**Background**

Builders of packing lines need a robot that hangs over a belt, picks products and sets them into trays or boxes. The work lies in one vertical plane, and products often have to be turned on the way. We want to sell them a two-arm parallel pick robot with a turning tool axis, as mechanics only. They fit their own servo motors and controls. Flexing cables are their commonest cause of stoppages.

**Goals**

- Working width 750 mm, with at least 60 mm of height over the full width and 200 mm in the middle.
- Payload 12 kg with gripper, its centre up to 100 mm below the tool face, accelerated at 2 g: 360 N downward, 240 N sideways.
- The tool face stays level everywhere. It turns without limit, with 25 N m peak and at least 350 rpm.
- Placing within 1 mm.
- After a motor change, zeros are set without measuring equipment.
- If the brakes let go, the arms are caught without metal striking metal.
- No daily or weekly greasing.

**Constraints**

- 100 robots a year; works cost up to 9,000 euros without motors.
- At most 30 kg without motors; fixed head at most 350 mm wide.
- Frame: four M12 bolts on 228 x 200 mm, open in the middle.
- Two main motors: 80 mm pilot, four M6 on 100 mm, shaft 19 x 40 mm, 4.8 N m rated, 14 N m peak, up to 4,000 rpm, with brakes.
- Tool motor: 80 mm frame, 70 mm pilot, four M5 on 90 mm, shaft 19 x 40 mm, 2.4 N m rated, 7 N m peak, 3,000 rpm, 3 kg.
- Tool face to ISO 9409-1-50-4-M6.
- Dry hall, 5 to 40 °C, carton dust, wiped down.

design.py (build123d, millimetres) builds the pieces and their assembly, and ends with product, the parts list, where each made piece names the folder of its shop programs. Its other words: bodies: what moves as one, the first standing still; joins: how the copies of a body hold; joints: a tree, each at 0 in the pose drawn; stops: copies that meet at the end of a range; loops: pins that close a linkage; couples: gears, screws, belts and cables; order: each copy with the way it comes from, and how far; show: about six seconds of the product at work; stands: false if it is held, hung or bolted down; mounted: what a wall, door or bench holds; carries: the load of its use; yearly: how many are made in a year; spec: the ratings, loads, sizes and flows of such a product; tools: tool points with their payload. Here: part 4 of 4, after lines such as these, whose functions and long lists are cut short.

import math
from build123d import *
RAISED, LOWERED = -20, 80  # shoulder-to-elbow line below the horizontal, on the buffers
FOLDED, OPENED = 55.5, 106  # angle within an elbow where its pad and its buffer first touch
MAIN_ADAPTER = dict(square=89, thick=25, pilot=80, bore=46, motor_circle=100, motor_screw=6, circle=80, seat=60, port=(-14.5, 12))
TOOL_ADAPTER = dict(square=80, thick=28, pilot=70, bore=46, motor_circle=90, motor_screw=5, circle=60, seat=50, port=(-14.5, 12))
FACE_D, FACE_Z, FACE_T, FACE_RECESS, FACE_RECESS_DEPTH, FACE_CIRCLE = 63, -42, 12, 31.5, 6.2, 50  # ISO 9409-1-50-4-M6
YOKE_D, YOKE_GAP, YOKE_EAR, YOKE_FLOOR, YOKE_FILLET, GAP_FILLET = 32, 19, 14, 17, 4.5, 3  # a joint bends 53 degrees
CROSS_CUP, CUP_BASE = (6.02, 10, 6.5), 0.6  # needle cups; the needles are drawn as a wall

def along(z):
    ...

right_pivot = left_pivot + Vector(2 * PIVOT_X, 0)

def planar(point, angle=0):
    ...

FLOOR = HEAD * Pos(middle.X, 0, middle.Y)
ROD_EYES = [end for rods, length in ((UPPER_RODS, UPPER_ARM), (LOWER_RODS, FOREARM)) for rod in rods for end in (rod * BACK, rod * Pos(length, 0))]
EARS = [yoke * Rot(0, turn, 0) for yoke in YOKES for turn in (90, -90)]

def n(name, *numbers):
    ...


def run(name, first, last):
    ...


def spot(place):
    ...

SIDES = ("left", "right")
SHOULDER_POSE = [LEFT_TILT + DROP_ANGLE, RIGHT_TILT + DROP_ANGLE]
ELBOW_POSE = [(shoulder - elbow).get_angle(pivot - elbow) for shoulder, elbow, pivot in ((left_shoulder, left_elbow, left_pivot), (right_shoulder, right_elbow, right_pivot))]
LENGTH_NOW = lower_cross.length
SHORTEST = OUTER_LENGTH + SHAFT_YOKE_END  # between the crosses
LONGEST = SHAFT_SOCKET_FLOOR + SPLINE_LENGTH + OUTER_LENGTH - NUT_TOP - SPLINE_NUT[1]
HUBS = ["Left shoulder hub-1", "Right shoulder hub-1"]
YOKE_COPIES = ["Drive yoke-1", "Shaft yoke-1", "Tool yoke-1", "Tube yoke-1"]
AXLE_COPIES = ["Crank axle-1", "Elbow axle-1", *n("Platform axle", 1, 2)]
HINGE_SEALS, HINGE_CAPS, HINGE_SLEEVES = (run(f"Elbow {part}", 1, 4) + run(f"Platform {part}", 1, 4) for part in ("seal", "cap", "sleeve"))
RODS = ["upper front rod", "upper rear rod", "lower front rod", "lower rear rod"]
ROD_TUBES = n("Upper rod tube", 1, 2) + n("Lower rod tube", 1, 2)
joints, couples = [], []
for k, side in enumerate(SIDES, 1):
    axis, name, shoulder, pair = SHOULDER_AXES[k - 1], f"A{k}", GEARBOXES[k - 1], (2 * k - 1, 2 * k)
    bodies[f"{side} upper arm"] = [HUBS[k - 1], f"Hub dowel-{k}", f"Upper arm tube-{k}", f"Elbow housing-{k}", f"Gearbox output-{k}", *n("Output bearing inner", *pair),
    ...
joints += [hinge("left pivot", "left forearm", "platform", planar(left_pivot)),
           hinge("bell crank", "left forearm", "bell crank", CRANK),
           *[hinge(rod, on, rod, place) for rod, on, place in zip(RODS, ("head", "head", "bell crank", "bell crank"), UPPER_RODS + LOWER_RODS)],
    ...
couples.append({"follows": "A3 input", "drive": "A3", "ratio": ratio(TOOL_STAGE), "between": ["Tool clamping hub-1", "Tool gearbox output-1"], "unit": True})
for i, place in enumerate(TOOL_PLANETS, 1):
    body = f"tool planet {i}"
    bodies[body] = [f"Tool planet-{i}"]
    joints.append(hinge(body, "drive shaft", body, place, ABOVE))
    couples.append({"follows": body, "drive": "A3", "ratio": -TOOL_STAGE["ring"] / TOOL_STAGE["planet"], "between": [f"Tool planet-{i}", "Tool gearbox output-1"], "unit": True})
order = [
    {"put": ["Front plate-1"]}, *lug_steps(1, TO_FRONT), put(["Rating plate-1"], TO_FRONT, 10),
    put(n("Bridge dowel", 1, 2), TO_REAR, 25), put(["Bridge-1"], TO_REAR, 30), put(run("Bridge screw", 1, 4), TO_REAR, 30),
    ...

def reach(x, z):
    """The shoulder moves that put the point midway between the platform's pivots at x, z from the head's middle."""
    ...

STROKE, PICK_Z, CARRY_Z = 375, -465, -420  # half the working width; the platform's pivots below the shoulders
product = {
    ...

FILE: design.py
    # Dowels, cross pins and the rod bearings' outer rings get retaining compound as well as their press fit
    "joins": [
        ["Rating plate-1", "Front plate-1", "glue"],
        *[[f"Lug dowel-{k}", f"Mounting lug-{(k + 1) // 2}", "press"] for k in range(1, 9)],
        *[[f"Bridge dowel-{k}", "Front plate-1", "press"] for k in (1, 2)],
        *[[f"Hub dowel-{k}", HUBS[k - 1], "press"] for k in (1, 2)], ["Stub dowel-1", "Drive stub-1", "press"], ["Tie dowel-1", "Crank tie-1", "press"],
        *[[f"Buffer-{k}", post, "glue"] for k, post in enumerate(n("Head spacer", 1, 2) + n("Stop post", 1, 2), 1)],
        *[[f"Upper arm tube-{k}", end, "glue"] for k in (1, 2) for end in (HUBS[k - 1], f"Elbow housing-{k}")],
        *[[f"{piece}-{k}", f"Elbow housing-{k}", "glue"] for k in (1, 2) for piece in ("Elbow buffer", "Elbow pad")],
        *[[f"Forearm tube-{k}", f"{piece}-{k}", "glue"] for k in (1, 2) for piece in ("Forearm knuckle", "Forearm end")],
        *[[ROD_TUBES[(k - 1) // 2], f"Rod eye-{k}", "glue"] for k in range(1, 9)],
        *[[f"Rod bolt-{k}", seat, "glue"] for k, seat in enumerate(("Front plate-1", "Crank tie-1", "Rear plate-1", "Crank tie-1"), 1)],  # thread-locker
        *[[f"Crank bolt-{k}", "Crank axle-1", "glue"] for k in (1, 2)], *[[f"Crank pin screw-{k}", f"Rod pin-{k}", "glue"] for k in (1, 2)],  # thread-locker
        *[[f"Axle nut-{k}", axle, "glue"] for k, axle in enumerate(AXLE_COPIES, 1)],  # thread-locker, in place of a tab washer
        ["Telescope tube-1", "Spline sleeve-1", "glue"], ["Telescope tube-1", "Tube yoke-1", "glue"],
        *[[copy, seat, "press"] for k, seat in enumerate(n("Elbow housing", 1, 1, 2, 2) + 2 * ["Front cheek-1", "Rear cheek-1"], 1)
          for copy in (f"Hinge bearing outer-{k}", HINGE_SEALS[k - 1])],
        *[[f"Rod bush-{k}", f"Rod bearing inner-{(k + 9) // 2}", "press"] for k in range(1, 9)],
        *[[f"Rod bearing outer-{k}", f"Rod eye-{k}", "press"] for k in range(1, 9)],
        ["Crank bearing outer-1", "Front crank-1", "press"], ["Crank bearing outer-2", "Rear crank-1", "press"], ["Flange bearing outer-1", "Platform floor-1", "press"],
        *[[f"Cross cup-{k}", YOKE_COPIES[(k - 1) // 2], how] for k in range(1, 9) for how in ("press", "glue")],  # retaining compound takes the end thrust
        *[[f"Cross pin-{k}", f"Cross block-{(k + 3) // 4}", "press"] for k in range(1, 9)],
        ["Drive yoke-1", "Drive stub-1", "clamp"], ["Tool yoke-1", "Tool flange-1", "clamp"],
        ["Shaft yoke-1", "Spline shaft-1", "press"], ["Shaft pin-1", "Shaft yoke-1", "press"], ["Nut circlip-1", "Spline sleeve-1", "snap"],
        ["Guide ring-1", "Stop disc-1", "press"],
    ],
    "joints": joints,
    "couples": couples,
    "loops": [
        {"between": ["right forearm", "platform"], "at": spot(planar(right_pivot)), "axis": [0, 1, 0]},
        *[{"between": [rod, to], "at": spot(ROD_EYES[2 * k + 1]), "axis": [0, 1, 0]} for k, (rod, to) in enumerate(zip(RODS, ("bell crank", "bell crank", "platform", "platform")))],
        *[{"between": ["telescope tube", "lower cross"], "at": spot(ear * along(YOKE_GAP / 2 + CROSS_CUP[2] / 2)), "axis": [0, 1, 0]} for ear in EARS[6:]],
    ],
    "stops": [
        *[{"joint": f"A{k}", "at": round(end - SHOULDER_POSE[k - 1], 2), "between": [HUBS[k - 1], f"Buffer-{k + extra}"]} for k in (1, 2) for end, extra in ((RAISED, 2), (LOWERED, 0))],
        *[{"joint": f"{side} elbow", "at": round(end - ELBOW_POSE[k - 1], 2), "between": [f"Forearm knuckle-{k}", f"{piece}-{k}"]}
          for k, side in enumerate(SIDES, 1) for end, piece in ((FOLDED, "Elbow pad"), (OPENED, "Elbow buffer"))],
        {"joint": "telescope", "at": round(SHORTEST - LENGTH_NOW, 2), "between": ["Spline sleeve-1", "Shaft yoke-1"]},
        {"joint": "telescope", "at": round(LONGEST - LENGTH_NOW, 2), "between": ["Guide ring-1", "Spline nut-1"]},
    ],
    "order": order,

    "show": [{"move": {**reach(x, z), "A3": turn}, "seconds": seconds, "steady": steady} for x, z, turn, seconds, steady in (
        (-230, CARRY_Z, 0, 0.5, False), (-STROKE, PICK_Z, 0, 0.6, False), (-STROKE, CARRY_Z, 0, 0.4, False), (-STROKE / 2, CARRY_Z, 45, 0.4, True),
        (0, CARRY_Z, 90, 0.35, True), (STROKE / 2, CARRY_Z, 135, 0.35, True), (STROKE, CARRY_Z, 180, 0.4, True), (STROKE, PICK_Z, 180, 0.5, False),
        (STROKE, CARRY_Z, 180, 0.4, False), (STROKE / 2, CARRY_Z, 240, 0.5, True), (0, CARRY_Z, 300, 0.5, True))] + [{"move": {"A1": 0, "A2": 0, "A3": 360}, "seconds": 0.8}],
    "tools": [{"on": "Tool flange-1", "at": spot(FLOOR * along(FACE_Z)), "payload_kg": 12}],
    "carries": [{"on": ["Tool flange-1"], "newtons": 120}],
    "stands": False,
    "mounted": run("Mounting lug", 1, 4),
    "spec": {
        "grams": 24000,
        "mates": [["Tool flange-1", f"PCD {FACE_CIRCLE}"], *[[f"Motor adapter-{k}", f"PCD {MAIN_ADAPTER['motor_circle']}"] for k in (1, 2)],
                  ["Tool motor adapter-1", f"PCD {TOOL_ADAPTER['motor_circle']}"]],
        "loads": [{"on": "Tool flange-1", "newtons": 360, "way": [0, 0, -1]},  # 12 kg lifted at 2 g
                  {"on": "Tool flange-1", "newtons": 240, "way": [1, 0, 0]}, {"joint": "A3", "newton_metres": 25}],  # the tool gearbox's peak
    },
}
